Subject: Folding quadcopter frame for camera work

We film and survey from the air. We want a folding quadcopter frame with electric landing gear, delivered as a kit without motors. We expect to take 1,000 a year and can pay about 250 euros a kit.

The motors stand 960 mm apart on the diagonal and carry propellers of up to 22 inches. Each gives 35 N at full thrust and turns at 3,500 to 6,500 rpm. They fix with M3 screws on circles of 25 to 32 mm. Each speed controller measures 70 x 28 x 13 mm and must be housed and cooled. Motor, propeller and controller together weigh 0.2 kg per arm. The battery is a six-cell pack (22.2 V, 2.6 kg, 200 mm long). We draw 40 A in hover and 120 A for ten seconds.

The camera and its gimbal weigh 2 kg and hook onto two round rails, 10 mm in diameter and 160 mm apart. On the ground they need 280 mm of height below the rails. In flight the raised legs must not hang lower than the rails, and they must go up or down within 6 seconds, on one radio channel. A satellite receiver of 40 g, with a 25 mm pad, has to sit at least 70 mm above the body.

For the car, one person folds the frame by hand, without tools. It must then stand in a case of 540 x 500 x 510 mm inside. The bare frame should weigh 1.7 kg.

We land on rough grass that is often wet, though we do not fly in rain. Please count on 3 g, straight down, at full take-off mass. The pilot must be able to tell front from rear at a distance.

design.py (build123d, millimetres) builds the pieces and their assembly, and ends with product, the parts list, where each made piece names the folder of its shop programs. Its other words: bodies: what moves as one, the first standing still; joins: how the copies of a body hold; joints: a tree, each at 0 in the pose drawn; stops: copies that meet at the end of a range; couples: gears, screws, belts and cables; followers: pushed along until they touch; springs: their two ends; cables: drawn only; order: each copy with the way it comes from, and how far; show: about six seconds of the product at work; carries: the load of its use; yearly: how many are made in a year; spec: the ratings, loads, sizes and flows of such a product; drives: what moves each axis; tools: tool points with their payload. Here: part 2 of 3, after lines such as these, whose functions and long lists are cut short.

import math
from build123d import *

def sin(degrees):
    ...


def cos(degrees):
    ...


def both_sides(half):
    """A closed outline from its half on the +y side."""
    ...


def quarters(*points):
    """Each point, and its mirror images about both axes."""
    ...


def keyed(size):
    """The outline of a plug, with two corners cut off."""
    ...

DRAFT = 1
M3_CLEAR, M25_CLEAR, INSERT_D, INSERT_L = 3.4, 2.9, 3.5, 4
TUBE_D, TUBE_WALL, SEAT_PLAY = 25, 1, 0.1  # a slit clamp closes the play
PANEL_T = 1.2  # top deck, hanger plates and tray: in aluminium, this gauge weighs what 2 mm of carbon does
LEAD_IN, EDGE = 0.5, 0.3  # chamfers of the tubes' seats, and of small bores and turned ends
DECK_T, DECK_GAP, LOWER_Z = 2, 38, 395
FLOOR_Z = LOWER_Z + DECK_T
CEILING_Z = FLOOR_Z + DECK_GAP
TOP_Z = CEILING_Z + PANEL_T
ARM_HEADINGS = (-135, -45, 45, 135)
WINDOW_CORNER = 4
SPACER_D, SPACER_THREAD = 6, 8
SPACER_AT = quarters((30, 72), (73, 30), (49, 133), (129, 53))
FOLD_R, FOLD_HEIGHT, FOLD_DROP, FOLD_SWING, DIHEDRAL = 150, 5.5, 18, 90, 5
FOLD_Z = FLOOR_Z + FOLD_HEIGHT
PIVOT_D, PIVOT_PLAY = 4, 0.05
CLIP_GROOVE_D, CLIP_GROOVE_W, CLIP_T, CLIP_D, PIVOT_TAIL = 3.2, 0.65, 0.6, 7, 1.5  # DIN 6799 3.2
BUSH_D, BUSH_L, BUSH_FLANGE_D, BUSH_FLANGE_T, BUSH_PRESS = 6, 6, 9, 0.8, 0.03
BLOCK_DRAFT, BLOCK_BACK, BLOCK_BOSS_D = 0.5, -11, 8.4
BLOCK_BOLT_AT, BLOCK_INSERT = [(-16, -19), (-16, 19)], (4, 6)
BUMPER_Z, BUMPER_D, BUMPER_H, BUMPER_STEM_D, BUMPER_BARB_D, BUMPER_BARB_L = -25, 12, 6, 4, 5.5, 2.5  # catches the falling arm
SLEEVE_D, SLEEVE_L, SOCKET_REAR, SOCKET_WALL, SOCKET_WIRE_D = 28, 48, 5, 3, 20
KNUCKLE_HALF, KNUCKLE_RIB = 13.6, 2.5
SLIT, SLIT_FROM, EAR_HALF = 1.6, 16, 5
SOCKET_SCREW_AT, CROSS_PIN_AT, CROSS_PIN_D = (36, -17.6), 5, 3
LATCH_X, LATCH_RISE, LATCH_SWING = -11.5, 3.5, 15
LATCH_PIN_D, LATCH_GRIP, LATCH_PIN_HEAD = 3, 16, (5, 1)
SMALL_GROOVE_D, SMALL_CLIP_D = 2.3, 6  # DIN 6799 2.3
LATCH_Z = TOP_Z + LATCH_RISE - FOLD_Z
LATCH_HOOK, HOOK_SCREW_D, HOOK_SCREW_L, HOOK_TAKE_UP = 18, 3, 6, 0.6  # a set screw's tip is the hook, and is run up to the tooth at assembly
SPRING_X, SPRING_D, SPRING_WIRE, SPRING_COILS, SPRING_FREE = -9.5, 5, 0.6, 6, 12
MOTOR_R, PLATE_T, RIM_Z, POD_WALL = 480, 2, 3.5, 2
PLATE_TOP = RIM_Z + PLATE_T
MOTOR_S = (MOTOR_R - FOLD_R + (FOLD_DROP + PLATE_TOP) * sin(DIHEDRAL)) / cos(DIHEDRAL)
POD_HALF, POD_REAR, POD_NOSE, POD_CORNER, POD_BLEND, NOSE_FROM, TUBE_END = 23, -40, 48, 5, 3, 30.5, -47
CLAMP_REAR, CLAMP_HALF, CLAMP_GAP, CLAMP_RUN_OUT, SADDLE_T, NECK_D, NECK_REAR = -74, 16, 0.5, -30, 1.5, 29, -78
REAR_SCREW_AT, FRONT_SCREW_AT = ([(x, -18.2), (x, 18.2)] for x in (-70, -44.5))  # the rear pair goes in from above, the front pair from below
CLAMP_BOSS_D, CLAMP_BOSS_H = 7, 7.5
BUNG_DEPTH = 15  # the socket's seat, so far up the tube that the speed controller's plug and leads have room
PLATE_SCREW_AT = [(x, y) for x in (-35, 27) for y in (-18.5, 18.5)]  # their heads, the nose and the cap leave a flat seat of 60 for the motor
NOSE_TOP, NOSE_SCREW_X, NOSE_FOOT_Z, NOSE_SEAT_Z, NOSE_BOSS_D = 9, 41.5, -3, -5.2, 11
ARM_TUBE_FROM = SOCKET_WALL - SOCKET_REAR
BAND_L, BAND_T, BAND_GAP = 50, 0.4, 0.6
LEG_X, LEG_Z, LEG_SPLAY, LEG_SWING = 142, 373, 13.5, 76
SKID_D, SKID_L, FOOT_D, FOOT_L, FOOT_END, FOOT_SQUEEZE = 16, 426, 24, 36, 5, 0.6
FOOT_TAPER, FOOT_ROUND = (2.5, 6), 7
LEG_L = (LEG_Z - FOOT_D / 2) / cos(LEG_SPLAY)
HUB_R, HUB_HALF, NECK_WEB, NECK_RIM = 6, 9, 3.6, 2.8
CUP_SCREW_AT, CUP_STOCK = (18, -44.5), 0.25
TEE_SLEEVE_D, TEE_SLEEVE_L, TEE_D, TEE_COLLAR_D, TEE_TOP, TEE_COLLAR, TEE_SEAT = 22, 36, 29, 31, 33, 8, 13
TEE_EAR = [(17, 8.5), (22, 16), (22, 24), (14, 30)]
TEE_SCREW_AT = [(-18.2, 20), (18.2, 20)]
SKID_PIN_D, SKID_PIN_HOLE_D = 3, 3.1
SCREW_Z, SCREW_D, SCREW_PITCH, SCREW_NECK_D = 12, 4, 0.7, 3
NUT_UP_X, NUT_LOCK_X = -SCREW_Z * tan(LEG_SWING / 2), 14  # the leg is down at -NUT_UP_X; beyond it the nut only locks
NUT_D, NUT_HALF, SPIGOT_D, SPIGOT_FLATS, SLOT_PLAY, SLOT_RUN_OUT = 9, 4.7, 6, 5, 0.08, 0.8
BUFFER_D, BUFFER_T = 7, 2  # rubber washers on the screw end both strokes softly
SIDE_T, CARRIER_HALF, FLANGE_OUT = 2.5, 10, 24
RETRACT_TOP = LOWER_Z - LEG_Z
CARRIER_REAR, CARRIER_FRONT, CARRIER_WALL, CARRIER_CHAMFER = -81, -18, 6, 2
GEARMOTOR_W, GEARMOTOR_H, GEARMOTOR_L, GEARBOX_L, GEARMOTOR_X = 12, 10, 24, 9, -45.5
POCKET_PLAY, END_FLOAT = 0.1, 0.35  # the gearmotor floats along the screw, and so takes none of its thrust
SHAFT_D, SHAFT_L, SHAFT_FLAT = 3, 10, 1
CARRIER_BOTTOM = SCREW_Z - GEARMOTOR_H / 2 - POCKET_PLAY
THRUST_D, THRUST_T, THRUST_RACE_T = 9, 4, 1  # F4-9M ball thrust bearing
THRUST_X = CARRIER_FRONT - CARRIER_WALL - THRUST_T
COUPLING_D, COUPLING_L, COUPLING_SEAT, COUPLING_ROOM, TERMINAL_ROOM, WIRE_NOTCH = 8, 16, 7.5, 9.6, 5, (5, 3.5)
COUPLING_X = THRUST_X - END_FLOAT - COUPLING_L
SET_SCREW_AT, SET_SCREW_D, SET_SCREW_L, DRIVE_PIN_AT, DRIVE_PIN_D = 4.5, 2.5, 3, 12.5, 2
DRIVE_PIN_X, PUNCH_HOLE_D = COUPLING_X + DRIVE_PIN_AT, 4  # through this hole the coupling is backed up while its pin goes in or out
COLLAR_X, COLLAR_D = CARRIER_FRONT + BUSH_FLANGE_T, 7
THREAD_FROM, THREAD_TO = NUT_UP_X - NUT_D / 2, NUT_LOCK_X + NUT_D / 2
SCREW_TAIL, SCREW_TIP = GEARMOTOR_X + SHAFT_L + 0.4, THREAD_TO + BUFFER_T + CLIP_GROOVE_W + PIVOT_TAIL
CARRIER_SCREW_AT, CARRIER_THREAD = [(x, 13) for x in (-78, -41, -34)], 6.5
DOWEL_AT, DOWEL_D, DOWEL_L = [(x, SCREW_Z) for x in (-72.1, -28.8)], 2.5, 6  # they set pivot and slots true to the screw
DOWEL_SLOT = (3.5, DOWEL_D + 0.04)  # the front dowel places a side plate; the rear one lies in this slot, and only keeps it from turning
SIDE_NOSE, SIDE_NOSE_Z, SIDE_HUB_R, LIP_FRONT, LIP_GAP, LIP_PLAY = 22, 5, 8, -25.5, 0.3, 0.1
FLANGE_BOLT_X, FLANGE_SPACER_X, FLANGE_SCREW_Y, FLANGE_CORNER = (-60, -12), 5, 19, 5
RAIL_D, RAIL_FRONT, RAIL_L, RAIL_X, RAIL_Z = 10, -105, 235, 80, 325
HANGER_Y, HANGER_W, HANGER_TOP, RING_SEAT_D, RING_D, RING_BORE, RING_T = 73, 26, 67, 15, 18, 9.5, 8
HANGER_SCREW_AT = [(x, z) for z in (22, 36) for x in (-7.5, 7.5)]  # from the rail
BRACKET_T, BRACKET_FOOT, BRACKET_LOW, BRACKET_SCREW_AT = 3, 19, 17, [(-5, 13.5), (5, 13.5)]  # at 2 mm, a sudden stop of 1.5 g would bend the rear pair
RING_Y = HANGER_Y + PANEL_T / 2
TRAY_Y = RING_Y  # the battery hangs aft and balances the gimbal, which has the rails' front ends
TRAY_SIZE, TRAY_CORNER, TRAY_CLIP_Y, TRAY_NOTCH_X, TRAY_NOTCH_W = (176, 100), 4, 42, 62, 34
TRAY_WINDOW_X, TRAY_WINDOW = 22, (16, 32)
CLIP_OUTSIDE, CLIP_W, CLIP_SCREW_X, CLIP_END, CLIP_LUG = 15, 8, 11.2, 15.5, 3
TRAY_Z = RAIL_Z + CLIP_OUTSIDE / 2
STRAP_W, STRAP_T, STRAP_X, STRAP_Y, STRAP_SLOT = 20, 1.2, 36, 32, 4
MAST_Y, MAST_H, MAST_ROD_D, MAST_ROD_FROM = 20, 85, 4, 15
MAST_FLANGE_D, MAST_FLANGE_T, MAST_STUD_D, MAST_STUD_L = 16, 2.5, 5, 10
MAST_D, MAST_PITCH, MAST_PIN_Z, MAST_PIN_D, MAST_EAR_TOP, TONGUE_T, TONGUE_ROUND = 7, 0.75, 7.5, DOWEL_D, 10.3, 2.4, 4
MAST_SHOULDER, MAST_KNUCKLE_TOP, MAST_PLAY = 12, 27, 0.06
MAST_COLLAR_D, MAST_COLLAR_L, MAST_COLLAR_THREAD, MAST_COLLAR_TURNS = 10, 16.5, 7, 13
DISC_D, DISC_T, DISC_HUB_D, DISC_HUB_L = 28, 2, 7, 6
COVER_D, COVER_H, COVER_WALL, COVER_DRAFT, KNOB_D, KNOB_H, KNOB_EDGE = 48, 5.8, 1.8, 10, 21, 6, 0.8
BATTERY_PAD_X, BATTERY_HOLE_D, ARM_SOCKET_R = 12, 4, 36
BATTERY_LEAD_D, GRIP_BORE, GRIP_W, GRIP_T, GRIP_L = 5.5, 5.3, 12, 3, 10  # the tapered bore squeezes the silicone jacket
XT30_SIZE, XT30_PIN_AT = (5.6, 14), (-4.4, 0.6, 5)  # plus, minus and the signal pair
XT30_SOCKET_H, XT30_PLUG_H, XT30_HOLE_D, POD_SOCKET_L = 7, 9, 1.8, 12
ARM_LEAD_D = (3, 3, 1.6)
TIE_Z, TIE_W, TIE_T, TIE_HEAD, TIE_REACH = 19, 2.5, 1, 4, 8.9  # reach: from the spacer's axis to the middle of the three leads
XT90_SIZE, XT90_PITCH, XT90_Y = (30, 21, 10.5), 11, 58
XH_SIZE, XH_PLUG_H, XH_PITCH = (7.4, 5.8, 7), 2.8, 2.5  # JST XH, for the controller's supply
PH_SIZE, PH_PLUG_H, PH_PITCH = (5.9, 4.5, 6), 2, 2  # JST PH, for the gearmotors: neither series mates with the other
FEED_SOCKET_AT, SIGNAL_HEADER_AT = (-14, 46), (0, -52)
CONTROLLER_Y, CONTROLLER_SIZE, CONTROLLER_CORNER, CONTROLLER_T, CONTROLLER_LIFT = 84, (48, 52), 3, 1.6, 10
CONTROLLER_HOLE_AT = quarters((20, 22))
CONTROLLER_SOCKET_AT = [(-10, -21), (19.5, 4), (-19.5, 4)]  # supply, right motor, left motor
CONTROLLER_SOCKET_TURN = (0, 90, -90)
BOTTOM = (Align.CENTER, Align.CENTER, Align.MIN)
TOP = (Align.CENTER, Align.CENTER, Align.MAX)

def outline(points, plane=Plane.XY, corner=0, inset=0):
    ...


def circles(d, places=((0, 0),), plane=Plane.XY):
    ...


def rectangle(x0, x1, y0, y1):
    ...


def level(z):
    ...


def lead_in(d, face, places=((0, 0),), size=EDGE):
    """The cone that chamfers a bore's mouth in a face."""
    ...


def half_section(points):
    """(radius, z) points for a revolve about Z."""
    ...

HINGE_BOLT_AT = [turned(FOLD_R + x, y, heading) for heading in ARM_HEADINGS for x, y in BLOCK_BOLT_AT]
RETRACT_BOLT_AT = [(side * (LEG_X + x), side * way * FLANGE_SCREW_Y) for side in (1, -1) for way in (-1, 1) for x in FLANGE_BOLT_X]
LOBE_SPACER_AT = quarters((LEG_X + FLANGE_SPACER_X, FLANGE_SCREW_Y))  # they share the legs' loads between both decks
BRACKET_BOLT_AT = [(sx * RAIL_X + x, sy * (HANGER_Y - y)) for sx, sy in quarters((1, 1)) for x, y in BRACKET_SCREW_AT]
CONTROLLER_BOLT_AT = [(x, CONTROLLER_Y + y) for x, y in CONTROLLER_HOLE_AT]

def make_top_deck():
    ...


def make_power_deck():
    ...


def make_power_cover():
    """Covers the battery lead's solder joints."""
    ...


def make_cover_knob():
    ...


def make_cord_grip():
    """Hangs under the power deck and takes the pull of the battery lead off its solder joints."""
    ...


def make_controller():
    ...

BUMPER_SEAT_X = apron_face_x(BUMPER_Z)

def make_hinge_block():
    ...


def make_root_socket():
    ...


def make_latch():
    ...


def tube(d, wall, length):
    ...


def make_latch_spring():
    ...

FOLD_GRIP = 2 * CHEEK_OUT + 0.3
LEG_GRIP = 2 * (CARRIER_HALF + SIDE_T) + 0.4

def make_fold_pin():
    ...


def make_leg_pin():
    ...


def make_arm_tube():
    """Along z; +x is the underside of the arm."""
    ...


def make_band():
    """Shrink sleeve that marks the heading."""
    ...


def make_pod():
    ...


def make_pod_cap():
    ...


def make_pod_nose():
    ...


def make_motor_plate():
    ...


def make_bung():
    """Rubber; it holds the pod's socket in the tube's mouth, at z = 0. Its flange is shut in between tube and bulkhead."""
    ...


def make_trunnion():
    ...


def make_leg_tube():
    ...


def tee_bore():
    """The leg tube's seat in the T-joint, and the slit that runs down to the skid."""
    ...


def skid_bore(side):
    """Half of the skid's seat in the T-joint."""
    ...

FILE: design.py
def make_tee():
    """The skid runs along y, the leg along z."""
    r, collar = TEE_D / 2, TEE_COLLAR_D / 2
    with BuildPart() as tee:
        revolve(half_section([(0, 0), (TEE_SLEEVE_D / 2 - 0.5, 0), (r, TEE_SEAT - 1), (r, TEE_TOP - TEE_COLLAR - 1), (collar, TEE_TOP - TEE_COLLAR), (collar, TEE_TOP), (0, TEE_TOP)]), Axis.Z)
        extrude(circles(TEE_SLEEVE_D, plane=Plane.XZ), TEE_SLEEVE_L / 2, both=True)
        extrude(outline([*TEE_EAR, *((-y, z) for y, z in reversed(TEE_EAR))], Plane.YZ, corner=2), EAR_HALF, both=True, taper=DRAFT)
        add(tee_bore(), mode=Mode.SUBTRACT)
        for side in (1, -1):
            add(skid_bore(side), mode=Mode.SUBTRACT)
        extrude(circles(M3_CLEAR, TEE_SCREW_AT, Plane.YZ), EAR_HALF, both=True, mode=Mode.SUBTRACT)
        extrude(circles(SKID_PIN_D, plane=Plane.YZ), TEE_D, both=True, mode=Mode.SUBTRACT)
    return tee.part


def make_skid_tube():
    with BuildPart() as skid:
        add(tube(SKID_D, TUBE_WALL, SKID_L))
        extrude(circles(SKID_PIN_HOLE_D, [(0, SKID_L / 2)], Plane.YZ), SKID_D, both=True, mode=Mode.SUBTRACT)
    return skid.part


def make_foot():
    """Rubber cap; the skid ends at z = 0, inside it."""
    with BuildPart() as foot:
        with Locations((0, 0, FOOT_END)):
            Cylinder(FOOT_D / 2, FOOT_L, align=TOP)
        fillet(foot.edges().sort_by(Axis.Z)[-1], FOOT_ROUND)
        chamfer(foot.edges().sort_by(Axis.Z)[0], *FOOT_TAPER, reference=foot.faces().sort_by(Axis.Z)[0])
        Cylinder((SKID_D - FOOT_SQUEEZE) / 2, FOOT_L, align=TOP, mode=Mode.SUBTRACT)
        chamfer(foot.edges().group_by(Axis.Z)[0].sort_by(SortBy.RADIUS)[0], LEAD_IN)
    return foot.part


# ---------------------------------------------------------------- retract
GEARMOTOR_REAR = GEARMOTOR_X - GEARMOTOR_L
RELIEF_D, POCKET_HALF, POCKET_DEPTH = 3.2, GEARMOTOR_W / 2 + POCKET_PLAY, GEARMOTOR_H + 2 * POCKET_PLAY
POCKET_REAR, POCKET_FRONT = GEARMOTOR_REAR - POCKET_PLAY, GEARMOTOR_X + END_FLOAT + POCKET_PLAY
RELIEF_AT = both_sides([(POCKET_REAR + RELIEF_D / 2, POCKET_HALF), (POCKET_FRONT - RELIEF_D / 2, POCKET_HALF), (CARRIER_FRONT - CARRIER_WALL - RELIEF_D / 2, COUPLING_ROOM / 2)])


def carrier_pocket():
    """Gearmotor, coupling, thrust bearing and terminals lie in one pocket, which is open below."""
    with BuildSketch(level(CARRIER_BOTTOM)) as pocket:
        Polygon(*rectangle(POCKET_REAR, POCKET_FRONT, -POCKET_HALF, POCKET_HALF), align=None)
        Polygon(*rectangle(POCKET_FRONT, CARRIER_FRONT - CARRIER_WALL, -COUPLING_ROOM / 2, COUPLING_ROOM / 2), align=None)
        add(outline(rectangle(POCKET_REAR - TERMINAL_ROOM, CARRIER_FRONT - CARRIER_WALL, -COUPLING_ROOM / 2, COUPLING_ROOM / 2), corner=2))
        with Locations(*RELIEF_AT):
            Circle(RELIEF_D / 2)
    return pocket.sketch


def make_carrier():
    with BuildPart() as carrier:
        extrude(outline(rectangle(CARRIER_REAR, CARRIER_FRONT, -CARRIER_HALF, CARRIER_HALF), level(CARRIER_BOTTOM)), RETRACT_TOP - CARRIER_BOTTOM)
        chamfer(carrier.edges().group_by(Axis.Z)[0].filter_by(Axis.X), CARRIER_CHAMFER)
        extrude(carrier_pocket(), POCKET_DEPTH, mode=Mode.SUBTRACT)
        extrude(outline(rectangle(CARRIER_REAR, GEARMOTOR_REAR, -WIRE_NOTCH[0] / 2, WIRE_NOTCH[0] / 2), level(CARRIER_BOTTOM)), WIRE_NOTCH[1], mode=Mode.SUBTRACT)
        extrude(circles(PUNCH_HOLE_D, [(DRIVE_PIN_X, 0)], level(SCREW_Z)), RETRACT_TOP, mode=Mode.SUBTRACT)
        extrude(circles(BUSH_D, [(0, SCREW_Z)], Plane.YZ.offset(CARRIER_FRONT)), -CARRIER_WALL - 1, mode=Mode.SUBTRACT)
        add(lead_in(BUSH_D, Plane.YZ.offset(CARRIER_FRONT), [(0, SCREW_Z)]), mode=Mode.SUBTRACT)
        extrude(circles(2.05, CARRIER_SCREW_AT, Plane.XZ), CARRIER_HALF, both=True, mode=Mode.SUBTRACT)
        extrude(circles(DOWEL_D, DOWEL_AT, Plane.XZ), CARRIER_HALF, both=True, mode=Mode.SUBTRACT)
        for side in (1, -1):
            extrude(circles(2.5, CARRIER_SCREW_AT, Plane.XZ.offset(side * CARRIER_HALF)), -side * CARRIER_THREAD, mode=Mode.SUBTRACT)
    return carrier.part


FLANGE_SCREW_AT = [(x, FLANGE_SCREW_Y) for x in (*FLANGE_BOLT_X, FLANGE_SPACER_X)]


def side_web():
    """The flat middle of a side plate, between its two bends."""
    low, high = CARRIER_BOTTOM - LIP_PLAY + SIDE_T, RETRACT_TOP - 2 * SIDE_T
    hub = [(-SIDE_HUB_R, -SIDE_HUB_R / 2), (-SIDE_HUB_R / 2, -SIDE_HUB_R), (SIDE_HUB_R / 2, -SIDE_HUB_R)]
    return [(CARRIER_REAR, high), (CARRIER_REAR, low), (LIP_FRONT + SIDE_T, low), (LIP_FRONT + SIDE_T, SIDE_NOSE_Z), *hub, (SIDE_NOSE, SIDE_NOSE_Z), (SIDE_NOSE, high)]


def nut_slot():
    """The slot that guides a spigot by its flats, about the screw's axis."""
    reach, half = SPIGOT_D / 2 + SLOT_RUN_OUT, (SPIGOT_FLATS + SLOT_PLAY) / 2
    return outline(rectangle(NUT_UP_X - reach, NUT_LOCK_X + reach, -half, half), corner=1.6)


def angle_section(plane, t, corner, out, up, reach):
    """A bend of one thickness's radius, and the flange beyond it. corner: the bend's centre; the web lies on its -out side, the flange on its up side."""
    with BuildSketch(plane) as section:
        with Locations(corner):
            Circle(2 * t)
            Circle(t, mode=Mode.SUBTRACT)
        x, y = corner
        Polygon(*rectangle(x, x - out * 10, y, y + up * 10), align=None, mode=Mode.INTERSECT)
        Polygon(*rectangle(x, reach, y + up * t, y + up * 2 * t), align=None)
    return section.sketch


def make_side_plate_a():
    """On the +y side: the top flange bolts to the deck on both sides of the pivot, and the lip shuts the motor in."""
    outer, ((_, high), (_, low), *_) = CARRIER_HALF + SIDE_T, side_web()
    with BuildPart() as plate:
        extrude(outline(side_web(), Plane.XZ.offset(-CARRIER_HALF)), -SIDE_T)
        rear = Plane.YZ.offset(CARRIER_REAR)
        extrude(angle_section(rear, SIDE_T, (outer + SIDE_T, high), 1, 1, FLANGE_OUT), SIDE_NOSE - CARRIER_REAR)
        chamfer(plate.edges().filter_by(Axis.Z).group_by(Axis.Y)[-1].sort_by(Axis.X)[-1], FLANGE_CORNER)
        extrude(angle_section(rear, SIDE_T, (CARRIER_HALF - SIDE_T, low), -1, -1, LIP_GAP), LIP_FRONT - CARRIER_REAR)
        with BuildSketch(Plane.XZ):
            with Locations((0, SCREW_Z)):
                add(nut_slot())
            Circle(PIVOT_D / 2)
            with Locations(*CARRIER_SCREW_AT):
                Circle(M25_CLEAR / 2)
            with Locations(DOWEL_AT[0]):
                SlotOverall(*DOWEL_SLOT)
            with Locations(DOWEL_AT[1]):
                Circle(DOWEL_D / 2)
        extrude(amount=-outer - 1, mode=Mode.SUBTRACT)
        extrude(circles(M3_CLEAR, FLANGE_SCREW_AT, level(RETRACT_TOP)), -SIDE_T, mode=Mode.SUBTRACT)
    return plate.part


def make_side_plate_b():
    with BuildPart() as plate:
        add(make_side_plate_a())
        mirror(about=Plane.XZ, mode=Mode.REPLACE)
    return plate.part


def make_lead_screw():
    """Along z: journal with a cross hole for the drive pin, thrust collar, and the M4 thread with a neck for a buffer at each end."""
    journal, neck, r = (PIVOT_D - PIVOT_PLAY) / 2, SCREW_NECK_D / 2, SCREW_D / 2
    front, clip = THREAD_FROM - BUFFER_T, THREAD_TO + BUFFER_T
    with BuildPart() as screw:
        revolve(half_section([
            (0, SCREW_TAIL), (journal - EDGE, SCREW_TAIL), (journal, SCREW_TAIL + EDGE), (journal, COLLAR_X), (COLLAR_D / 2, COLLAR_X), (COLLAR_D / 2, front),
            (neck, front), (neck, THREAD_FROM), (r, THREAD_FROM), (r, THREAD_TO + neck - r), (neck, THREAD_TO), (neck, SCREW_TIP - EDGE), (neck - EDGE, SCREW_TIP), (0, SCREW_TIP)]), Axis.Z)
        revolve(half_section(rectangle(SMALL_GROOVE_D / 2, r, clip, clip + CLIP_GROOVE_W)), Axis.Z, mode=Mode.SUBTRACT)
        extrude(circles(DRIVE_PIN_D, [(0, DRIVE_PIN_X)], Plane.YZ), PIVOT_D, both=True, mode=Mode.SUBTRACT)
    return screw.part


def make_coupling():
    """A set screw bears on the motor shaft's flat; the drive pin runs through the lead screw, and carries its pull to the thrust bearing."""
    with BuildPart() as coupling:
        add(tube(COUPLING_D, (COUPLING_D - SHAFT_D) / 2, COUPLING_L))
        extrude(circles(PIVOT_D, plane=level(COUPLING_L)), -COUPLING_SEAT, mode=Mode.SUBTRACT)
        ends = coupling.edges().filter_by(GeomType.CIRCLE).group_by(Axis.Z)
        chamfer(ends[0] + ends[-1], EDGE)
        extrude(circles(SET_SCREW_D, [(0, SET_SCREW_AT)], Plane.YZ.offset(0.4)), COUPLING_D, mode=Mode.SUBTRACT)
        extrude(circles(DRIVE_PIN_D, [(0, DRIVE_PIN_AT)], Plane.YZ), COUPLING_D, both=True, mode=Mode.SUBTRACT)
    return coupling.part


SPIGOT_END = CARRIER_HALF + SIDE_T


def make_drive_nut():
    """Its spigots, along z, work the fork with their rounds. Their flats run in the side plates' slots, and lock the lowered leg by the fork's shelf."""
    r = SPIGOT_D / 2
    half = [(0, SPIGOT_END), (r - EDGE, SPIGOT_END), (r, SPIGOT_END - EDGE), (r, NUT_HALF), (NUT_D / 2, NUT_HALF)]
    with BuildPart() as nut:
        revolve(half_section(both_sides(half)), Axis.Z)
        for across_y, along_z in quarters((1, 1)):
            flat = rectangle(across_y * SPIGOT_FLATS / 2, across_y * SPIGOT_D, along_z * NUT_HALF, along_z * SPIGOT_END)
            extrude(outline(flat, Plane.YZ), SPIGOT_D, both=True, mode=Mode.SUBTRACT)
        extrude(circles(SCREW_D, plane=Plane.YZ), NUT_D, both=True, mode=Mode.SUBTRACT)
    return nut.part


def make_gearmotor():
    """N20 size; the shaft leaves the open spur gearbox along +z."""
    with BuildPart() as motor:
        with BuildSketch(level(-GEARMOTOR_L)):
            Circle(GEARMOTOR_W / 2)
            Rectangle(GEARMOTOR_H, GEARMOTOR_W, mode=Mode.INTERSECT)
        extrude(amount=GEARMOTOR_L - GEARBOX_L)
        with Locations(*((0, 0, z) for z in (-GEARBOX_L, -4.6, -0.8))):
            Box(GEARMOTOR_H, GEARMOTOR_W, 0.8, align=BOTTOM)
        extrude(circles(1.8, [(3.6, 4.6), (-3.6, -4.6)]), -GEARBOX_L)
        extrude(circles(5, [(-1.8, 2.6), (1.8, -2.6)]), -GEARBOX_L)
        extrude(circles(4), 0.7)
        extrude(circles(SHAFT_D + 0.05, plane=level(1)), -4, mode=Mode.SUBTRACT)
        with Locations(*((0, side * 3, -GEARMOTOR_L) for side in (1, -1))):
            Box(1.5, 0.4, 1.5, align=TOP)
    return motor.part


def make_gearmotor_shaft():
    with BuildPart() as shaft:
        extrude(circles(SHAFT_D - 0.02, plane=level(-3)), SHAFT_L + 3)
        extrude(outline(rectangle(SHAFT_FLAT, SHAFT_D, 2, SHAFT_L), Plane.XZ), SHAFT_D, both=True, mode=Mode.SUBTRACT)
    return shaft.part


# ---------------------------------------------------------------- rails and tray
BRACKET_TOP = LOWER_Z - RAIL_Z


def make_hanger_bracket():
    """From the rail's axis; the hanger plate lies on y = 0, the foot points to -y."""
    with BuildPart() as bracket:
        side = Plane.YZ.offset(-HANGER_W / 2)
        bend_z = BRACKET_TOP - 2 * BRACKET_T
        extrude(outline(rectangle(-BRACKET_T, 0, BRACKET_LOW, bend_z), side), HANGER_W)
        extrude(angle_section(side, BRACKET_T, (-2 * BRACKET_T, bend_z), -1, 1, -BRACKET_FOOT), HANGER_W)
        extrude(circles(M3_CLEAR, HANGER_SCREW_AT, Plane.XZ), BRACKET_T, mode=Mode.SUBTRACT)
        extrude(circles(M3_CLEAR, [(x, -y) for x, y in BRACKET_SCREW_AT], level(BRACKET_TOP)), -BRACKET_T, mode=Mode.SUBTRACT)
    return bracket.part


def make_hanger_plate():
    half = HANGER_W / 2
    with BuildPart() as plate:
        with BuildSketch() as plan:
            Polygon((-half, HANGER_TOP), (-half, -2), (-4, -half), (4, -half), (half, -2), (half, HANGER_TOP), align=None)
            fillet(plan.vertices(), 3)
            Circle(RING_SEAT_D / 2, mode=Mode.SUBTRACT)
            with Locations(*HANGER_SCREW_AT):
                Circle(M3_CLEAR / 2, mode=Mode.SUBTRACT)
        extrude(amount=PANEL_T)
    return plate.part


def make_rail_ring():
    with BuildPart() as ring:
        Cylinder(RING_D / 2, RING_T)
        fillet(ring.edges().filter_by(GeomType.CIRCLE), 2)
        revolve(half_section(rectangle(RING_SEAT_D / 2, RING_D, -PANEL_T / 2, PANEL_T / 2)), Axis.Z, mode=Mode.SUBTRACT)
        Cylinder(RING_BORE / 2, RING_T, mode=Mode.SUBTRACT)
    return ring.part


def make_rail():
    return tube(RAIL_D, TUBE_WALL, RAIL_L)


TRAY_SCREW_AT = quarters((RAIL_X - CLIP_SCREW_X, TRAY_CLIP_Y))


def make_tray():
    """The rear hangers and their collars stand in its two notches."""
    with BuildPart() as tray:
        with BuildSketch() as plan:
            Rectangle(*TRAY_SIZE)
            for side in (1, -1):
                add(outline(rectangle(side * TRAY_NOTCH_X, side * TRAY_SIZE[0], -TRAY_NOTCH_W / 2, TRAY_NOTCH_W / 2)), mode=Mode.SUBTRACT)
            fillet(plan.vertices(), TRAY_CORNER)
            with Locations((-TRAY_WINDOW_X, 0), (TRAY_WINDOW_X, 0)):
                RectangleRounded(*TRAY_WINDOW, WINDOW_CORNER, mode=Mode.SUBTRACT)
            with Locations(*quarters((STRAP_X, STRAP_Y))):
                SlotCenterToCenter(STRAP_W, STRAP_SLOT, rotation=90, mode=Mode.SUBTRACT)
            with Locations(*TRAY_SCREW_AT):
                Circle(M3_CLEAR / 2, mode=Mode.SUBTRACT)
        extrude(amount=PANEL_T)
    return tray.part


CLIP_LOW = CLIP_OUTSIDE / 2 - 2 * CLIP_LUG - SLIT


def make_tray_clip():
    """The rail runs along y; one screw draws the two lugs together. It carries the tray, or stands alone as a stop collar."""
    top = CLIP_OUTSIDE / 2
    with BuildPart() as clip:
        extrude(circles(CLIP_OUTSIDE - 0.2, plane=Plane.XZ), CLIP_W / 2, both=True, taper=DRAFT)
        extrude(outline(rectangle(0, CLIP_END, CLIP_LOW, top), Plane.XZ), CLIP_W / 2, both=True, taper=BLOCK_DRAFT)
        extrude(circles(RAIL_D, plane=Plane.XZ), CLIP_W / 2, both=True, mode=Mode.SUBTRACT)
        for side in (1, -1):
            add(lead_in(RAIL_D, Plane((0, side * CLIP_W / 2, 0), z_dir=(0, side, 0))), mode=Mode.SUBTRACT)
        extrude(outline(rectangle(0, CLIP_END + 1, top - CLIP_LUG - SLIT, top - CLIP_LUG), Plane.XZ), CLIP_W / 2, both=True, taper=-BLOCK_DRAFT, mode=Mode.SUBTRACT)
        extrude(circles(M3_CLEAR, [(CLIP_SCREW_X, 0)]), CLIP_OUTSIDE, both=True, mode=Mode.SUBTRACT)
    return clip.part


def make_strap():
    inner = 2 * STRAP_X - STRAP_SLOT + 1
    with BuildPart() as strap:
        with BuildSketch(Plane.XZ):
            RectangleRounded(inner + 2 * STRAP_T, PANEL_T + 2 * STRAP_T, STRAP_T + 0.4)
            RectangleRounded(inner, PANEL_T, 0.4, mode=Mode.SUBTRACT)
        extrude(amount=STRAP_W / 2, both=True)
    return strap.part


# ---------------------------------------------------------------- mast
TONGUE_END = MAST_PIN_Z - MAST_D / 2
MAST_SLOT, MAST_SLOT_FLOOR = TONGUE_T + MAST_PLAY, TONGUE_END - 0.03
STUD_RELIEF, STUD_PITCH = 1.6, 0.8
ROD_BORE, TONGUE_HOLE_D, COLLAR_BORE = MAST_ROD_D + 0.1, MAST_PIN_D + 0.1, MAST_D + 0.05


def make_mast_base():
    stem, stud = (MAST_D - MAST_PLAY) / 2, MAST_STUD_D / 2
    with BuildPart() as base:
        revolve(half_section([
            (0, -MAST_STUD_L), (stud - 0.6, -MAST_STUD_L), (stud, 0.6 - MAST_STUD_L), (stud, -STUD_RELIEF), (stud - 0.6, -STUD_RELIEF), (stud - 0.6, 0), (MAST_FLANGE_D / 2, 0),
            (MAST_FLANGE_D / 2, MAST_FLANGE_T - 0.5), (MAST_FLANGE_D / 2 - 0.5, MAST_FLANGE_T), (stem, MAST_FLANGE_T), (stem, MAST_EAR_TOP - 0.4), (stem - 0.4, MAST_EAR_TOP), (0, MAST_EAR_TOP)]), Axis.Z)
        extrude(outline(rectangle(-MAST_SLOT / 2, MAST_SLOT / 2, -MAST_D, MAST_D), level(MAST_SLOT_FLOOR)), MAST_EAR_TOP, mode=Mode.SUBTRACT)
        extrude(circles(MAST_PIN_D, [(0, MAST_PIN_Z)], Plane.YZ), MAST_D, both=True, mode=Mode.SUBTRACT)
    return base.part


def make_mast_knuckle():
    """The tongue's square heel stops it upright; its round side lets it fold to the rear."""
    r = (MAST_D - MAST_PLAY) / 2
    with BuildPart() as knuckle:
        with BuildSketch(Plane.YZ) as tongue:
            Polygon(*rectangle(-MAST_D / 2, MAST_D / 2, TONGUE_END, MAST_SHOULDER), align=None)
            fillet(tongue.vertices().group_by(Axis.Y)[0].sort_by(Axis.X)[-1], TONGUE_ROUND)
        extrude(amount=TONGUE_T / 2, both=True)
        Cylinder(r, MAST_SHOULDER, align=BOTTOM, mode=Mode.INTERSECT)
        revolve(half_section([(0, MAST_SHOULDER), (MAST_D / 2, MAST_SHOULDER), (MAST_D / 2, MAST_KNUCKLE_TOP - 0.5), (MAST_D / 2 - 0.5, MAST_KNUCKLE_TOP), (0, MAST_KNUCKLE_TOP)]), Axis.Z)
        extrude(circles(ROD_BORE, plane=level(MAST_ROD_FROM)), MAST_KNUCKLE_TOP, mode=Mode.SUBTRACT)
        add(lead_in(ROD_BORE, level(MAST_KNUCKLE_TOP)), mode=Mode.SUBTRACT)
        extrude(circles(TONGUE_HOLE_D, [(0, MAST_PIN_Z)], Plane.YZ), MAST_D, both=True, mode=Mode.SUBTRACT)
    return knuckle.part


def make_mast_collar():
    """Screwed down, its plain bore reaches over the base's stem and keeps the mast upright."""
    with BuildPart() as collar:
        add(tube(MAST_COLLAR_D, (MAST_COLLAR_D - MAST_D) / 2, MAST_COLLAR_L))
        chamfer(collar.edges().filter_by(GeomType.CIRCLE).group_by(SortBy.RADIUS)[-1], EDGE)
        extrude(circles(COLLAR_BORE), MAST_COLLAR_L - MAST_COLLAR_THREAD, mode=Mode.SUBTRACT)
    return collar.part

MAST_ROD_L = MAST_H - DISC_T - MAST_ROD_FROM


def make_mast_rod():
    with BuildPart() as rod:
        Cylinder(MAST_ROD_D / 2, MAST_ROD_L, align=BOTTOM)
    return rod.part


def make_mast_disc():
    """The antenna's seat is at z = 0."""
    with BuildPart() as disc:
        Cylinder(DISC_D / 2, DISC_T, align=TOP)
        chamfer(disc.edges().filter_by(GeomType.CIRCLE), EDGE)
        Cylinder(DISC_HUB_D / 2, DISC_T + DISC_HUB_L, align=TOP)
        extrude(circles(ROD_BORE, plane=level(-DISC_T)), -DISC_HUB_L, mode=Mode.SUBTRACT)
        add(lead_in(ROD_BORE, -level(-DISC_T - DISC_HUB_L)), mode=Mode.SUBTRACT)
    return disc.part


# ---------------------------------------------------------------- bought pieces
def hexagon(across, z):
    with BuildSketch(level(z)) as sketch:
        RegularPolygon(across / 2, 6, major_radius=False)
    return sketch.sketch


def make_button_screw(d, length):
    head, height, key = {2.5: (4.7, 1.4, 1.5), 3: (5.7, 1.65, 2)}[d]
    with BuildPart() as screw:
        with BuildSketch(Plane.XZ):
            with BuildLine():
                Polyline((0.2 * head, height), (0, height), (0, -length), (d / 2, -length), (d / 2, 0), (head / 2, 0), (head / 2, 0.15 * height))
                RadiusArc((head / 2, 0.15 * height), (0.2 * head, height), -0.6 * head)
            make_face()
        revolve(axis=Axis.Z)
        extrude(hexagon(key, height), -0.6 * height, mode=Mode.SUBTRACT)
    return screw.part


def make_cap_screw(d, length):
    head, key = {2.5: (4.5, 2), 3: (5.5, 2.5)}[d]
    with BuildPart() as screw:
        Cylinder(head / 2, d, align=BOTTOM)
        Cylinder(d / 2, length, align=TOP)
        extrude(hexagon(key, d), -0.55 * d, mode=Mode.SUBTRACT)
    return screw.part


def make_set_screw(d, length):
    with BuildPart() as screw:
        Cylinder(d / 2, length, align=TOP)
        chamfer(screw.edges().sort_by(Axis.Z)[0], 0.12 * d)
        extrude(hexagon({2.5: 1.3, 3: 1.5}[d], 0), -0.5 * d, mode=Mode.SUBTRACT)
    return screw.part


def make_dowel():
    with BuildPart() as dowel:
        Cylinder(DOWEL_D / 2, DOWEL_L, align=BOTTOM)
        chamfer(dowel.edges().filter_by(GeomType.CIRCLE), DOWEL_D / 10)
    return dowel.part


def make_clevis_pin():
    """The head bears on z = 0."""
    groove = -LATCH_GRIP - CLIP_GROOVE_W
    with BuildPart() as pin:
        Cylinder((LATCH_PIN_D - PIVOT_PLAY) / 2, PIVOT_TAIL - groove, align=TOP)
        chamfer(pin.edges().sort_by(Axis.Z)[0], EDGE)
        extrude(circles(LATCH_PIN_HEAD[0]), LATCH_PIN_HEAD[1])
        revolve(half_section(rectangle(SMALL_GROOVE_D / 2, LATCH_PIN_D, groove, -LATCH_GRIP)), Axis.Z, mode=Mode.SUBTRACT)
    return pin.part


def make_bush():
    """The flange, on z = 0, is the joint's thrust washer."""
    r, bore = (BUSH_D + BUSH_PRESS) / 2, PIVOT_D / 2
    with BuildPart() as bush:
        revolve(half_section([(bore, -BUSH_L), (r - EDGE, -BUSH_L), (r, EDGE - BUSH_L), (r, 0), (BUSH_FLANGE_D / 2, 0), (BUSH_FLANGE_D / 2, BUSH_FLANGE_T), (bore, BUSH_FLANGE_T)]), Axis.Z)
        add(lead_in(PIVOT_D, level(BUSH_FLANGE_T)), mode=Mode.SUBTRACT)
    return bush.part


def make_bumper():
    """Its head stands on z = 0; the barb snaps out behind the wall."""
    r, stem, wall = BUMPER_D / 2, BUMPER_STEM_D / 2, BLOCK_BACK - BUMPER_SEAT_X
    with BuildPart() as bumper:
        revolve(half_section([(0, wall - BUMPER_BARB_L), (stem - 0.5, wall - BUMPER_BARB_L), (BUMPER_BARB_D / 2, wall), (stem, wall), (stem, 0), (r, 0), (r - 0.5, BUMPER_H), (0, BUMPER_H)]), Axis.Z)
        fillet(bumper.edges().filter_by(GeomType.CIRCLE).sort_by(Axis.Z)[-1], 1)
    return bumper.part


def make_cable_tie():
    """Drawn tight round a spacer, on its axis, and the three leads beside it along +y."""
    far = TIE_REACH - XT30_PIN_AT[0]
    with BuildPart() as tie:
        for grow, mode in ((TIE_T, Mode.ADD), (0, Mode.SUBTRACT)):
            r, end = SPACER_D / 2 + grow, ARM_LEAD_D[0] / 2 + grow
            lean = math.degrees(math.asin((r - end) / far))
            with BuildSketch():
                Circle(r)
                with Locations((0, far)):
                    Circle(end)
                Polygon((r * cos(lean), r * sin(lean)), (end * cos(lean), far + end * sin(lean)), (-end * cos(lean), far + end * sin(lean)), (-r * cos(lean), r * sin(lean)), align=None)
            extrude(amount=TIE_W / 2, both=True, mode=mode)
        with Locations((0, -(SPACER_D + TIE_T + TIE_HEAD) / 2, 0)):
            Box(TIE_HEAD, TIE_HEAD, TIE_HEAD)
    return tie.part


def make_deck_spacer():
    with BuildPart() as spacer:
        Cylinder(SPACER_D / 2, DECK_GAP, align=BOTTOM)
        chamfer(spacer.edges().filter_by(GeomType.CIRCLE), EDGE)
        for plane in (Plane.XY, Plane((0, 0, DECK_GAP), z_dir=(0, 0, -1))):
            extrude(circles(3, plane=plane), SPACER_THREAD, mode=Mode.SUBTRACT)
            extrude(circles(2.5, plane=plane), SPACER_THREAD + 2, mode=Mode.SUBTRACT)
    return spacer.part


def make_lock_nut(d):
    across, body, height = {3: (5.5, 2.4, 4), 5: (8, 4.7, 6.2)}[d]
    with BuildPart() as nut:
        extrude(hexagon(across, 0), body)
        extrude(circles(0.9 * across), height)
        extrude(circles(d), height, mode=Mode.SUBTRACT)
    return nut.part


def make_spring_pin(d, length):
    """ISO 8752, as it sits in its hole; free, it is 0.3 to 0.5 larger."""
    with BuildPart() as pin:
        add(tube(d, d / 5, length))
        chamfer(pin.edges().filter_by(GeomType.CIRCLE).group_by(SortBy.RADIUS)[-1], d / 10)
        extrude(outline(rectangle(0, d, -0.1, 0.1)), length, mode=Mode.SUBTRACT)
    return pin.part


def make_standoff():
    with BuildPart() as standoff:
        extrude(hexagon(5.5, 0), CONTROLLER_LIFT)
        extrude(circles(3), CONTROLLER_LIFT, mode=Mode.SUBTRACT)
    return standoff.part


def make_insert(d, length):
    with BuildPart() as insert:
        Cylinder((d + 1) / 2, length, align=TOP)
        Cylinder(d / 2, length, align=TOP, mode=Mode.SUBTRACT)
    return insert.part


def make_e_clip(groove, d):
    with BuildPart() as clip:
        with BuildSketch():
            Circle(d / 2)
            Circle(groove / 2, mode=Mode.SUBTRACT)
            Polygon(*both_sides([(0, 0.41 * groove), (d, 0.56 * groove)])[::-1], align=None, mode=Mode.SUBTRACT)
        extrude(amount=CLIP_T)
    return clip.part


def connector(size, height, tongue=0.0, hollow=0.0):
    """A keyed housing on z = 0, with a tongue below it or a mouth in its top."""
    plan = keyed(size)
    with BuildPart() as housing:
        extrude(outline(plan), height)
        if tongue:
            extrude(outline(plan, inset=0.78), -tongue)
        if hollow:
            extrude(outline(plan, level(height), inset=0.8), -hollow, mode=Mode.SUBTRACT)
    return housing.part


# ---------------------------------------------------------------- places
TO_X, TO_Y, TO_FRONT, FLIP = Rot(0, 90, 0), Rot(-90, 0, 0), Rot(90, 0, 0), Rot(180, 0, 0)  # where a piece's z points
HINGES = [Rot(0, 0, heading) * Pos(FOLD_R, 0, FOLD_Z) for heading in ARM_HEADINGS]
LATCHES = [hinge * Pos(LATCH_X, 0, LATCH_Z) for hinge in HINGES]
ARMS = [hinge * Rot(0, -DIHEDRAL, 0) * Pos(0, 0, FOLD_DROP) for hinge in HINGES]
PODS = [arm * Pos(MOTOR_S, 0, 0) for arm in ARMS]
ARM_SOCKETS = [Rot(0, 0, heading) * Pos(ARM_SOCKET_R, 0, FLOOR_Z) for heading in ARM_HEADINGS]
BUNGS = [pod * Pos(TUBE_END, 0, 0) * TO_X for pod in PODS]
POD_PLUGS = [bung * Pos(0, 0, -BUNG_DEPTH) for bung in BUNGS]
TIE_SPACERS, TIE_SIDES = (7, 8, 5, 6), (-1, 1, -1, 1)  # for each arm: the spacer that its leads are tied to, and the side on which that stands
TIES = [Pos(*SPACER_AT[n - 1], FLOOR_Z + TIE_Z) * Rot(0, 0, heading) for n, heading in zip(TIE_SPACERS, ARM_HEADINGS)]
RETRACTS = [Rot(0, 0, heading) * Pos(LEG_X, 0, LEG_Z) for heading in (0, 180)]
SCREWS = [retract * Pos(0, 0, SCREW_Z) * TO_X for retract in RETRACTS]
LEGS = [retract * Rot(0, -LEG_SPLAY, 0) for retract in RETRACTS]
TEES = [leg * Pos(0, 0, -LEG_L) for leg in LEGS]
HANGERS = [Pos(sx * RAIL_X, sy * HANGER_Y, RAIL_Z) * Rot(0, 0, 90 - 90 * sy) for sx, sy in quarters((1, 1))]
CLIPS = [Pos(sx * RAIL_X, TRAY_Y + sy * TRAY_CLIP_Y, RAIL_Z) * Rot(0, 0, 90 + 90 * sx) for sx, sy in quarters((1, 1))]
COLLARS = [Pos(sx * RAIL_X, RING_Y + sy * (RING_T + CLIP_W) / 2, RAIL_Z) * Rot(0, 0, 90 + 90 * sx) for sx, sy in quarters((1, 1))]  # on both faces of the rear rings
MAST = Pos(0, MAST_Y, TOP_Z)
CONTROLLER = Pos(0, CONTROLLER_Y, FLOOR_Z + CONTROLLER_LIFT)
SUPPLY_SOCKET, *PH_SOCKETS = (CONTROLLER * Pos(*at, CONTROLLER_T) * Rot(0, 0, turn) for at, turn in zip(CONTROLLER_SOCKET_AT, CONTROLLER_SOCKET_TURN))
XH_SOCKETS = [Pos(*FEED_SOCKET_AT, FLOOR_Z), SUPPLY_SOCKET]
BATTERY_PLUG = Pos(0, XT90_Y, TRAY_Z + PANEL_T) * Rot(0, 0, 90)


def across(frame, half):
    """Two places on the frame's y axis, each facing outward."""
    return [frame * Pos(0, half, 0) * TO_Y, frame * Pos(0, -half, 0) * TO_FRONT]


PINCHES = [  # screw side and nut side of each slit clamp
    *(across(arm * Pos(SOCKET_SCREW_AT[0], 0, SOCKET_SCREW_AT[1]), EAR_HALF) for arm in ARMS),
    *(across(leg * Pos(CUP_SCREW_AT[0], 0, CUP_SCREW_AT[1]), EAR_HALF) for leg in LEGS),
    *(across(tee * Pos(0, y, z) * Rot(0, 0, -90), EAR_HALF) for tee in TEES for y, z in TEE_SCREW_AT),
]

if __name__ == "__main__":
    spacer, block, socket, latch, spring, bush = make_deck_spacer(), make_hinge_block(), make_root_socket(), make_latch(), make_latch_spring(), make_bush()
    fold_pin, leg_pin, arm_tube, band = make_fold_pin(), make_leg_pin(), make_arm_tube(), make_band()
    pod, cap, nose, motor_plate = make_pod(), make_pod_cap(), make_pod_nose(), make_motor_plate()
    trunnion, leg_tube, tee, skid, foot = make_trunnion(), make_leg_tube(), make_tee(), make_skid_tube(), make_foot()
    carrier, plate_a, plate_b, lead_screw, coupling, drive_nut = make_carrier(), make_side_plate_a(), make_side_plate_b(), make_lead_screw(), make_coupling(), make_drive_nut()
    gearmotor, gearmotor_shaft = make_gearmotor(), make_gearmotor_shaft()
    bracket, hanger, ring, rail, clip, strap = make_hanger_bracket(), make_hanger_plate(), make_rail_ring(), make_rail(), make_tray_clip(), make_strap()
    m3x6, m3x8, m3x10, m3x16 = (make_button_screw(3, length) for length in (6, 8, 10, 16))
    m25x6, m25x8, plate_screw, m25x12, pinch_screw = make_button_screw(2.5, 6), make_button_screw(2.5, 8), make_cap_screw(2.5, 6), make_cap_screw(2.5, 12), make_cap_screw(3, 16)
    set_screw, hook_screw, drive_pin = make_set_screw(SET_SCREW_D, SET_SCREW_L), make_set_screw(HOOK_SCREW_D, HOOK_SCREW_L), make_spring_pin(DRIVE_PIN_D, COUPLING_D)
    locknut, insert, block_insert = make_lock_nut(3), make_insert(2.5, INSERT_L), make_insert(3, BLOCK_INSERT[1])
    e_clip, small_clip, dowel = make_e_clip(CLIP_GROOVE_D, CLIP_D), make_e_clip(SMALL_GROOVE_D, SMALL_CLIP_D), make_dowel()
    cross_pin, latch_pin, skid_pin = make_spring_pin(CROSS_PIN_D, SLEEVE_D), make_clevis_pin(), make_spring_pin(SKID_PIN_D, TEE_SLEEVE_D)
    bumper, bung, cable_tie, buffer = make_bumper(), make_bung(), make_cable_tie(), tube(BUFFER_D, (BUFFER_D - SCREW_NECK_D) / 2, BUFFER_T)
    thrust_bearing, thrust_race = tube(THRUST_D, (THRUST_D - PIVOT_D) / 2, THRUST_T - THRUST_RACE_T), tube(THRUST_D, (THRUST_D - PIVOT_D) / 2 - 0.1, THRUST_RACE_T)
    standoff = make_standoff()
    xt30_socket, xt30_plug = connector(XT30_SIZE, XT30_SOCKET_H, hollow=5), connector(XT30_SIZE, XT30_PLUG_H, tongue=5)
    xt30_lead_end = connector(XT30_SIZE, POD_SOCKET_L, hollow=5)
    xh_socket, xh_plug = connector(XH_SIZE, XH_SIZE[2], hollow=5), connector(XH_SIZE, XH_PLUG_H, tongue=5)
    ph_socket, ph_plug = connector(PH_SIZE, PH_SIZE[2], hollow=4.5), connector(PH_SIZE, PH_PLUG_H, tongue=4.5)
    xt90 = connector(XT90_SIZE[:0:-1], XT90_SIZE[0], hollow=12)
    pod_inserts = [p * Pos(*at, RIM_Z) for p in PODS for at in PLATE_SCREW_AT]
    neck_inserts = [p * Pos(*at, -CLAMP_GAP) for p in PODS for at in REAR_SCREW_AT]
    cap_inserts = [p * Pos(*at, CLAMP_GAP) * FLIP for p in PODS for at in FRONT_SCREW_AT]
    nose_inserts = [p * Pos(NOSE_SCREW_X, 0, NOSE_FOOT_Z) * FLIP for p in PODS]
    feet = [end for t in TEES for end in across(t, SKID_L / 2)]
    hanger_bolts = [h * Pos(x, 0, z) for h in HANGERS for x, z in HANGER_SCREW_AT]

    assembly = Compound(children=[
        Pos(0, 0, LOWER_Z) * make_power_deck(),  # Power deck-1
        Pos(0, 0, CEILING_Z) * make_top_deck(),  # Top deck-1
        *[Pos(*at, FLOOR_Z) * spacer for at in SPACER_AT + LOBE_SPACER_AT],  # Deck spacer
        *[Pos(*at, LOWER_Z) * FLIP * m3x8 for at in SPACER_AT],  # Deck screw
        *[Pos(*at, TOP_Z) * m3x8 for at in SPACER_AT + LOBE_SPACER_AT],  # Deck screw
        *[Pos(*at, LOWER_Z - SIDE_T) * FLIP * m3x10 for at in LOBE_SPACER_AT],  # Lobe screw
        Pos(0, 0, LOWER_Z) * make_cord_grip(),  # Cord grip-1
        Pos(0, 0, LOWER_Z - GRIP_T) * FLIP * m3x16,  # Cover screw-1
        Pos(0, 0, FLOOR_Z) * locknut,  # Cover nut-1
        Pos(0, 0, FLOOR_Z) * make_power_cover(),  # Power cover-1
        Pos(0, 0, FLOOR_Z + COVER_H) * make_cover_knob(),  # Cover knob-1
        *[h * block for h in HINGES],  # Hinge block
        *[Pos(*at, FLOOR_Z) * FLIP * block_insert for at in HINGE_BOLT_AT],  # Hinge insert
        *[Pos(*at, CEILING_Z) * block_insert for at in HINGE_BOLT_AT],  # Hinge insert
        *[Pos(*at, LOWER_Z) * FLIP * m3x8 for at in HINGE_BOLT_AT],  # Hinge screw
        *[Pos(*at, TOP_Z) * m3x8 for at in HINGE_BOLT_AT],  # Hinge screw
        *[h * Pos(BUMPER_SEAT_X, 0, BUMPER_Z) * Rot(0, BLOCK_DRAFT, 0) * TO_X * bumper for h in HINGES],  # Fold bumper
        *[h * TO_Y * fold_pin for h in HINGES],  # Fold pin
        *[place * Rot(0, 0, 180) * e_clip for h in HINGES for place in across(h, FOLD_GRIP / 2)],  # Pin clip
        *[place * latch for place in LATCHES],  # Latch
        *[place * Pos(LATCH_HOOK + HOOK_SCREW_L, 0, 0) * TO_X * hook_screw for place in LATCHES],  # Hook screw
        *[place * Pos(0, LATCH_GRIP / 2, 0) * TO_Y * latch_pin for place in LATCHES],  # Latch pin
        *[place * Pos(0, -LATCH_GRIP / 2, 0) * TO_FRONT * Rot(0, 0, -90) * small_clip for place in LATCHES],  # Latch clip
        *[place * Pos(SPRING_X, 0, -LATCH_RISE) * spring for place in LATCHES],  # Latch spring
        *[a * socket for a in ARMS],  # Root socket
        *[place * bush for h in HINGES for place in across(h, KNUCKLE_HALF)],  # Bush
        *[a * Pos(ARM_TUBE_FROM, 0, 0) * TO_X * arm_tube for a in ARMS],  # Arm tube
        *[a * Pos(CROSS_PIN_AT, -SLEEVE_D / 2, 0) * TO_Y * cross_pin for a in ARMS],  # Cross pin
        *[head * pinch_screw for head, _ in PINCHES],  # Pinch screw
        *[tail * locknut for _, tail in PINCHES],  # Pinch nut
        *[p * Pos(NECK_REAR - BAND_GAP - BAND_L, 0, 0) * TO_X * band for p in PODS[:2]],  # Red band
        *[p * Pos(NECK_REAR - BAND_GAP - BAND_L, 0, 0) * TO_X * band for p in PODS[2:]],  # Yellow band
        *[p * pod for p in PODS[:2]],  # Red pod
        *[p * pod for p in PODS[2:]],  # Black pod
        *[p * cap for p in PODS[:2]],  # Red pod cap
        *[p * cap for p in PODS[2:]],  # Black pod cap
        *[p * nose for p in PODS[:2]],  # Red pod nose
        *[p * nose for p in PODS[2:]],  # Black pod nose
        *[p * Pos(0, 0, RIM_Z) * motor_plate for p in PODS],  # Motor plate
        *[place * insert for place in pod_inserts],  # Pod insert
        *[place * insert for place in neck_inserts],  # Neck insert
        *[place * insert for place in cap_inserts],  # Cap insert
        *[place * insert for place in nose_inserts],  # Nose insert
        *[p * Pos(*at, PLATE_TOP) * plate_screw for p in PODS for at in PLATE_SCREW_AT],  # Plate screw
        *[p * Pos(*at, -CLAMP_BOSS_H) * FLIP * m25x12 for p in PODS for at in FRONT_SCREW_AT],  # Clamp screw
        *[p * Pos(*at, CLAMP_BOSS_H) * m25x12 for p in PODS for at in REAR_SCREW_AT],  # Neck screw
        *[p * Pos(NOSE_SCREW_X, 0, NOSE_SEAT_Z) * FLIP * m25x6 for p in PODS],  # Nose screw
        *[r * carrier for r in RETRACTS],  # Retract carrier
        *[r * plate_a for r in RETRACTS],  # Side plate A
        *[r * plate_b for r in RETRACTS],  # Side plate B
        *[place * Pos(0, 0, -DOWEL_L) * dowel for r in RETRACTS for x, z in DOWEL_AT for place in across(r * Pos(x, 0, z), SPIGOT_END)],  # Side dowel
        *[place * m25x8 for r in RETRACTS for x, z in CARRIER_SCREW_AT for place in across(r * Pos(x, 0, z), SPIGOT_END)],  # Side screw
        *[Pos(*at, FLOOR_Z) * m3x10 for at in RETRACT_BOLT_AT],  # Retract bolt
        *[Pos(*at, LOWER_Z - SIDE_T) * FLIP * locknut for at in RETRACT_BOLT_AT],  # Retract nut
        *[s * Pos(0, 0, GEARMOTOR_X) * gearmotor for s in SCREWS],  # Gearmotor
        *[s * Pos(0, 0, GEARMOTOR_X) * gearmotor_shaft for s in SCREWS],  # Gearmotor shaft
        *[s * Pos(0, 0, COUPLING_X) * coupling for s in SCREWS],  # Coupling
        *[s * Pos(SHAFT_FLAT + SET_SCREW_L, 0, COUPLING_X + SET_SCREW_AT) * TO_X * set_screw for s in SCREWS],  # Set screw
        *[s * Pos(-COUPLING_D / 2, 0, DRIVE_PIN_X) * TO_X * drive_pin for s in SCREWS],  # Drive pin
        *[s * Pos(0, 0, THRUST_X) * thrust_bearing for s in SCREWS],  # Thrust bearing
        *[s * Pos(0, 0, THRUST_X + THRUST_T - THRUST_RACE_T) * thrust_race for s in SCREWS],  # Thrust race
        *[s * lead_screw for s in SCREWS],  # Lead screw
        *[s * Pos(0, 0, z) * buffer for s in SCREWS for z in (THREAD_FROM - BUFFER_T, THREAD_TO)],  # Nut buffer
        *[s * Pos(0, 0, THREAD_TO + BUFFER_T) * small_clip for s in SCREWS],  # Buffer clip
        *[r * Pos(NUT_LOCK_X, 0, SCREW_Z) * TO_Y * drive_nut for r in RETRACTS],  # Drive nut
        *[place * bush for leg in LEGS for place in across(leg, HUB_HALF)],  # Bush
        *[s * Pos(0, 0, CARRIER_FRONT) * bush for s in SCREWS],  # Bush
        *[r * TO_Y * leg_pin for r in RETRACTS],  # Leg pin
        *[place * e_clip for r in RETRACTS for place in across(r, LEG_GRIP / 2)],  # Pin clip
        *[leg * trunnion for leg in LEGS],  # Trunnion
        *[t * Pos(0, 0, TEE_SEAT) * leg_tube for t in TEES],  # Leg tube
        *[t * tee for t in TEES],  # T-joint
        *[t * Pos(0, -SKID_L / 2, 0) * TO_Y * skid for t in TEES],  # Skid tube
        *[t * Pos(-TEE_SLEEVE_D / 2, 0, 0) * TO_X * skid_pin for t in TEES],  # Skid pin
        *[place * foot for place in feet if place.position.Y < 0],  # Red skid cap
        *[place * foot for place in feet if place.position.Y > 0],  # Black skid cap
        *[h * bracket for h in HANGERS],  # Hanger bracket
        *[Pos(*at, FLOOR_Z) * m3x10 for at in BRACKET_BOLT_AT],  # Bracket bolt
        *[Pos(*at, LOWER_Z - BRACKET_T) * FLIP * locknut for at in BRACKET_BOLT_AT],  # Bracket nut
        *[h * Pos(0, PANEL_T, 0) * TO_FRONT * hanger for h in HANGERS],  # Hanger plate
        *[place * Pos(0, PANEL_T, 0) * TO_Y * m3x10 for place in hanger_bolts],  # Hanger bolt
        *[place * Pos(0, -BRACKET_T, 0) * TO_FRONT * locknut for place in hanger_bolts],  # Hanger nut
        *[h * Pos(0, PANEL_T / 2, 0) * TO_Y * ring for h in HANGERS],  # Rail ring
        *[Pos(side * RAIL_X, RAIL_FRONT, RAIL_Z) * TO_Y * rail for side in (1, -1)],  # Rail
        Pos(0, TRAY_Y, TRAY_Z) * make_tray(),  # Battery tray-1
        *[place * clip for place in CLIPS],  # Tray clip
        *[place * Pos(CLIP_SCREW_X, 0, CLIP_OUTSIDE / 2 + PANEL_T) * m3x16 for place in CLIPS],  # Tray bolt
        *[place * Pos(CLIP_SCREW_X, 0, CLIP_LOW) * FLIP * locknut for place in CLIPS],  # Tray nut
        *[place * clip for place in COLLARS],  # Rail collar
        *[place * Pos(CLIP_SCREW_X, 0, CLIP_OUTSIDE / 2) * m3x16 for place in COLLARS],  # Collar bolt
        *[place * Pos(CLIP_SCREW_X, 0, CLIP_LOW) * FLIP * locknut for place in COLLARS],  # Collar nut
        *[Pos(0, TRAY_Y + side * STRAP_Y, TRAY_Z + PANEL_T / 2) * strap for side in (1, -1)],  # Battery strap
        MAST * make_mast_base(),  # Mast base-1
        MAST * Pos(0, 0, -PANEL_T) * FLIP * make_lock_nut(MAST_STUD_D),  # Mast nut-1
        MAST * Pos(-DOWEL_L / 2, 0, MAST_PIN_Z) * TO_X * dowel,  # Mast pin-1
        MAST * make_mast_knuckle(),  # Mast knuckle-1
        MAST * Pos(0, 0, MAST_FLANGE_T) * make_mast_collar(),  # Mast collar-1
        MAST * Pos(0, 0, MAST_ROD_FROM) * make_mast_rod(),  # Mast rod-1
        MAST * Pos(0, 0, MAST_H) * make_mast_disc(),  # Mast disc-1
        CONTROLLER * make_controller(),  # Retract controller-1
        *[Pos(*at, FLOOR_Z) * standoff for at in CONTROLLER_BOLT_AT],  # Board standoff
        *[CONTROLLER * Pos(*at, CONTROLLER_T) * m3x6 for at in CONTROLLER_HOLE_AT],  # Board screw
        *[Pos(*at, LOWER_Z) * FLIP * m3x6 for at in CONTROLLER_BOLT_AT],  # Board screw
        *[place * xt30_socket for place in ARM_SOCKETS],  # Arm socket
        *[place * Pos(0, 0, XT30_SOCKET_H) * xt30_plug for place in ARM_SOCKETS],  # Arm plug
        *[place * Rot(0, 0, 90 + 90 * side) * cable_tie for place, side in zip(TIES, TIE_SIDES)],  # Cable tie
        *[place * bung for place in BUNGS],  # Tube bung
        *[place * xt30_lead_end for place in POD_PLUGS],  # Pod socket
        *[place * xh_socket for place in XH_SOCKETS],  # Lead socket
        *[place * Pos(0, 0, XH_SIZE[2]) * xh_plug for place in XH_SOCKETS],  # Lead plug
        *[place * ph_socket for place in PH_SOCKETS],  # Motor socket
        *[place * Pos(0, 0, PH_SIZE[2]) * ph_plug for place in PH_SOCKETS],  # Motor plug
        BATTERY_PLUG * Pos(0, 0, XT90_SIZE[2] / 2) * TO_X * xt90,  # Battery plug-1
    ])


# ---------------------------------------------------------------- product
def made(folder, material, finish, **more):
    return {"folder": folder, "material": material, "finish": finish, **more}


def bought(name, finish="blackened steel", **more):
    return {"bought": name, "finish": finish, **more}


def spring_pin(d, length, finish="blackened steel", material="spring steel"):
    return bought(f"ISO 8752 spring pin {d} x {length}", finish, material=material, grams=round(0.004 * d * d * length, 1))


def carbon_stock(kind, d, bore, length, drilled=False):
    """Tube or rod as it is sold, cut to length."""
    size = f"{d} x {bore}" if bore else d
    grams = CARBON_DENSITY * math.pi / 4 * (d * d - bore * bore) * length
    return bought(f"{kind} {size}, cut to {round(length, 1)}{' and drilled' if drilled else ''}", CARBON, material="carbon fibre", grams=round(grams, 1))


def carbon_tube(d, length, drilled=False):
    """Lacquered, with its cut edges sealed in epoxy, which keeps the fibres off the trunnion's bare seat and off the leads."""
    return carbon_stock("roll-wrapped 3K carbon fibre tube", d, d - 2 * TUBE_WALL, length, drilled)


def thread(d, pitch, start, end, male=False):
    return {"male": male, "d": d, "pitch": pitch, "from": list(start), "to": list(end)}


def copies(name, first, count=1):
    return [f"{name}-{first + k}" for k in range(count)]


def nth(name, n, count):
    """The n-th set of so many copies."""
    return copies(name, (n - 1) * count + 1, count)


def point(frame, x=0, y=0, z=0):
    return [round(v, 3) for v in (frame * Pos(x, y, z)).position]


def way(frame, x=0, y=0, z=0):
    return [round(v, 5) for v in ((frame * Pos(x, y, z)).position - frame.position).normalized()]


def put(names, side=None, travel=0, **more):
    step = {"put": [names] if isinstance(names, str) else names, **more}
    return {**step, "from": side, "travel": travel} if side else step


def coloured(piece, n):
    """Arms 1 and 2 are the red ones."""
    return f"Red {piece}-{n}" if n <= 2 else f"{'Yellow' if piece == 'band' else 'Black'} {piece}-{n - 2}"


UP, DOWN, FORWARD, AFT = [0, 0, 1], [0, 0, -1], [0, -1, 0], [0, 1, 0]
NYLON, ALUMINIUM, SHEET, STAINLESS = "PA6-GF30", "aluminium 6061-T6", "aluminium 5052-H32", "stainless steel 420"
CARBON, BLACK, RED, ANODISED = "#26272a plastic", "#1b1b1d plastic", "#d5261c plastic", "#1d1d20 anodised"
CARBON_DENSITY = 1.55e-3  # g/mm3
GEARMOTOR = "N20 gear motor 6 V 75:1, 410 rpm, 0.032 N m rated, 1.6 A stall"
THRUST_BEARING = "F4-9M ball thrust bearing 4 x 9 x 4"
ARM_NUMBERS, LEG_NAMES = (1, 2, 3, 4), {1: "right", 2: "left"}

PIECES = {
    "Power deck": made("power_deck", "FR4", "#17181a plastic"),  # this board and the retract controller are lacquered after soldering, with their contacts masked
    "Top deck": made("top_deck", ALUMINIUM, ANODISED),
    "Power cover": made("power_cover", "PC-ABS V0", BLACK),
    "Cord grip": made("cord_grip", "PA6", BLACK),
    "Cover knob": made("cover_knob", ALUMINIUM, "#c8281e anodised", threads=[thread(3, 0.5, (0, 0, 0), (0, 0, KNOB_H))]),
    "Hinge block": made("hinge_block", NYLON, BLACK),
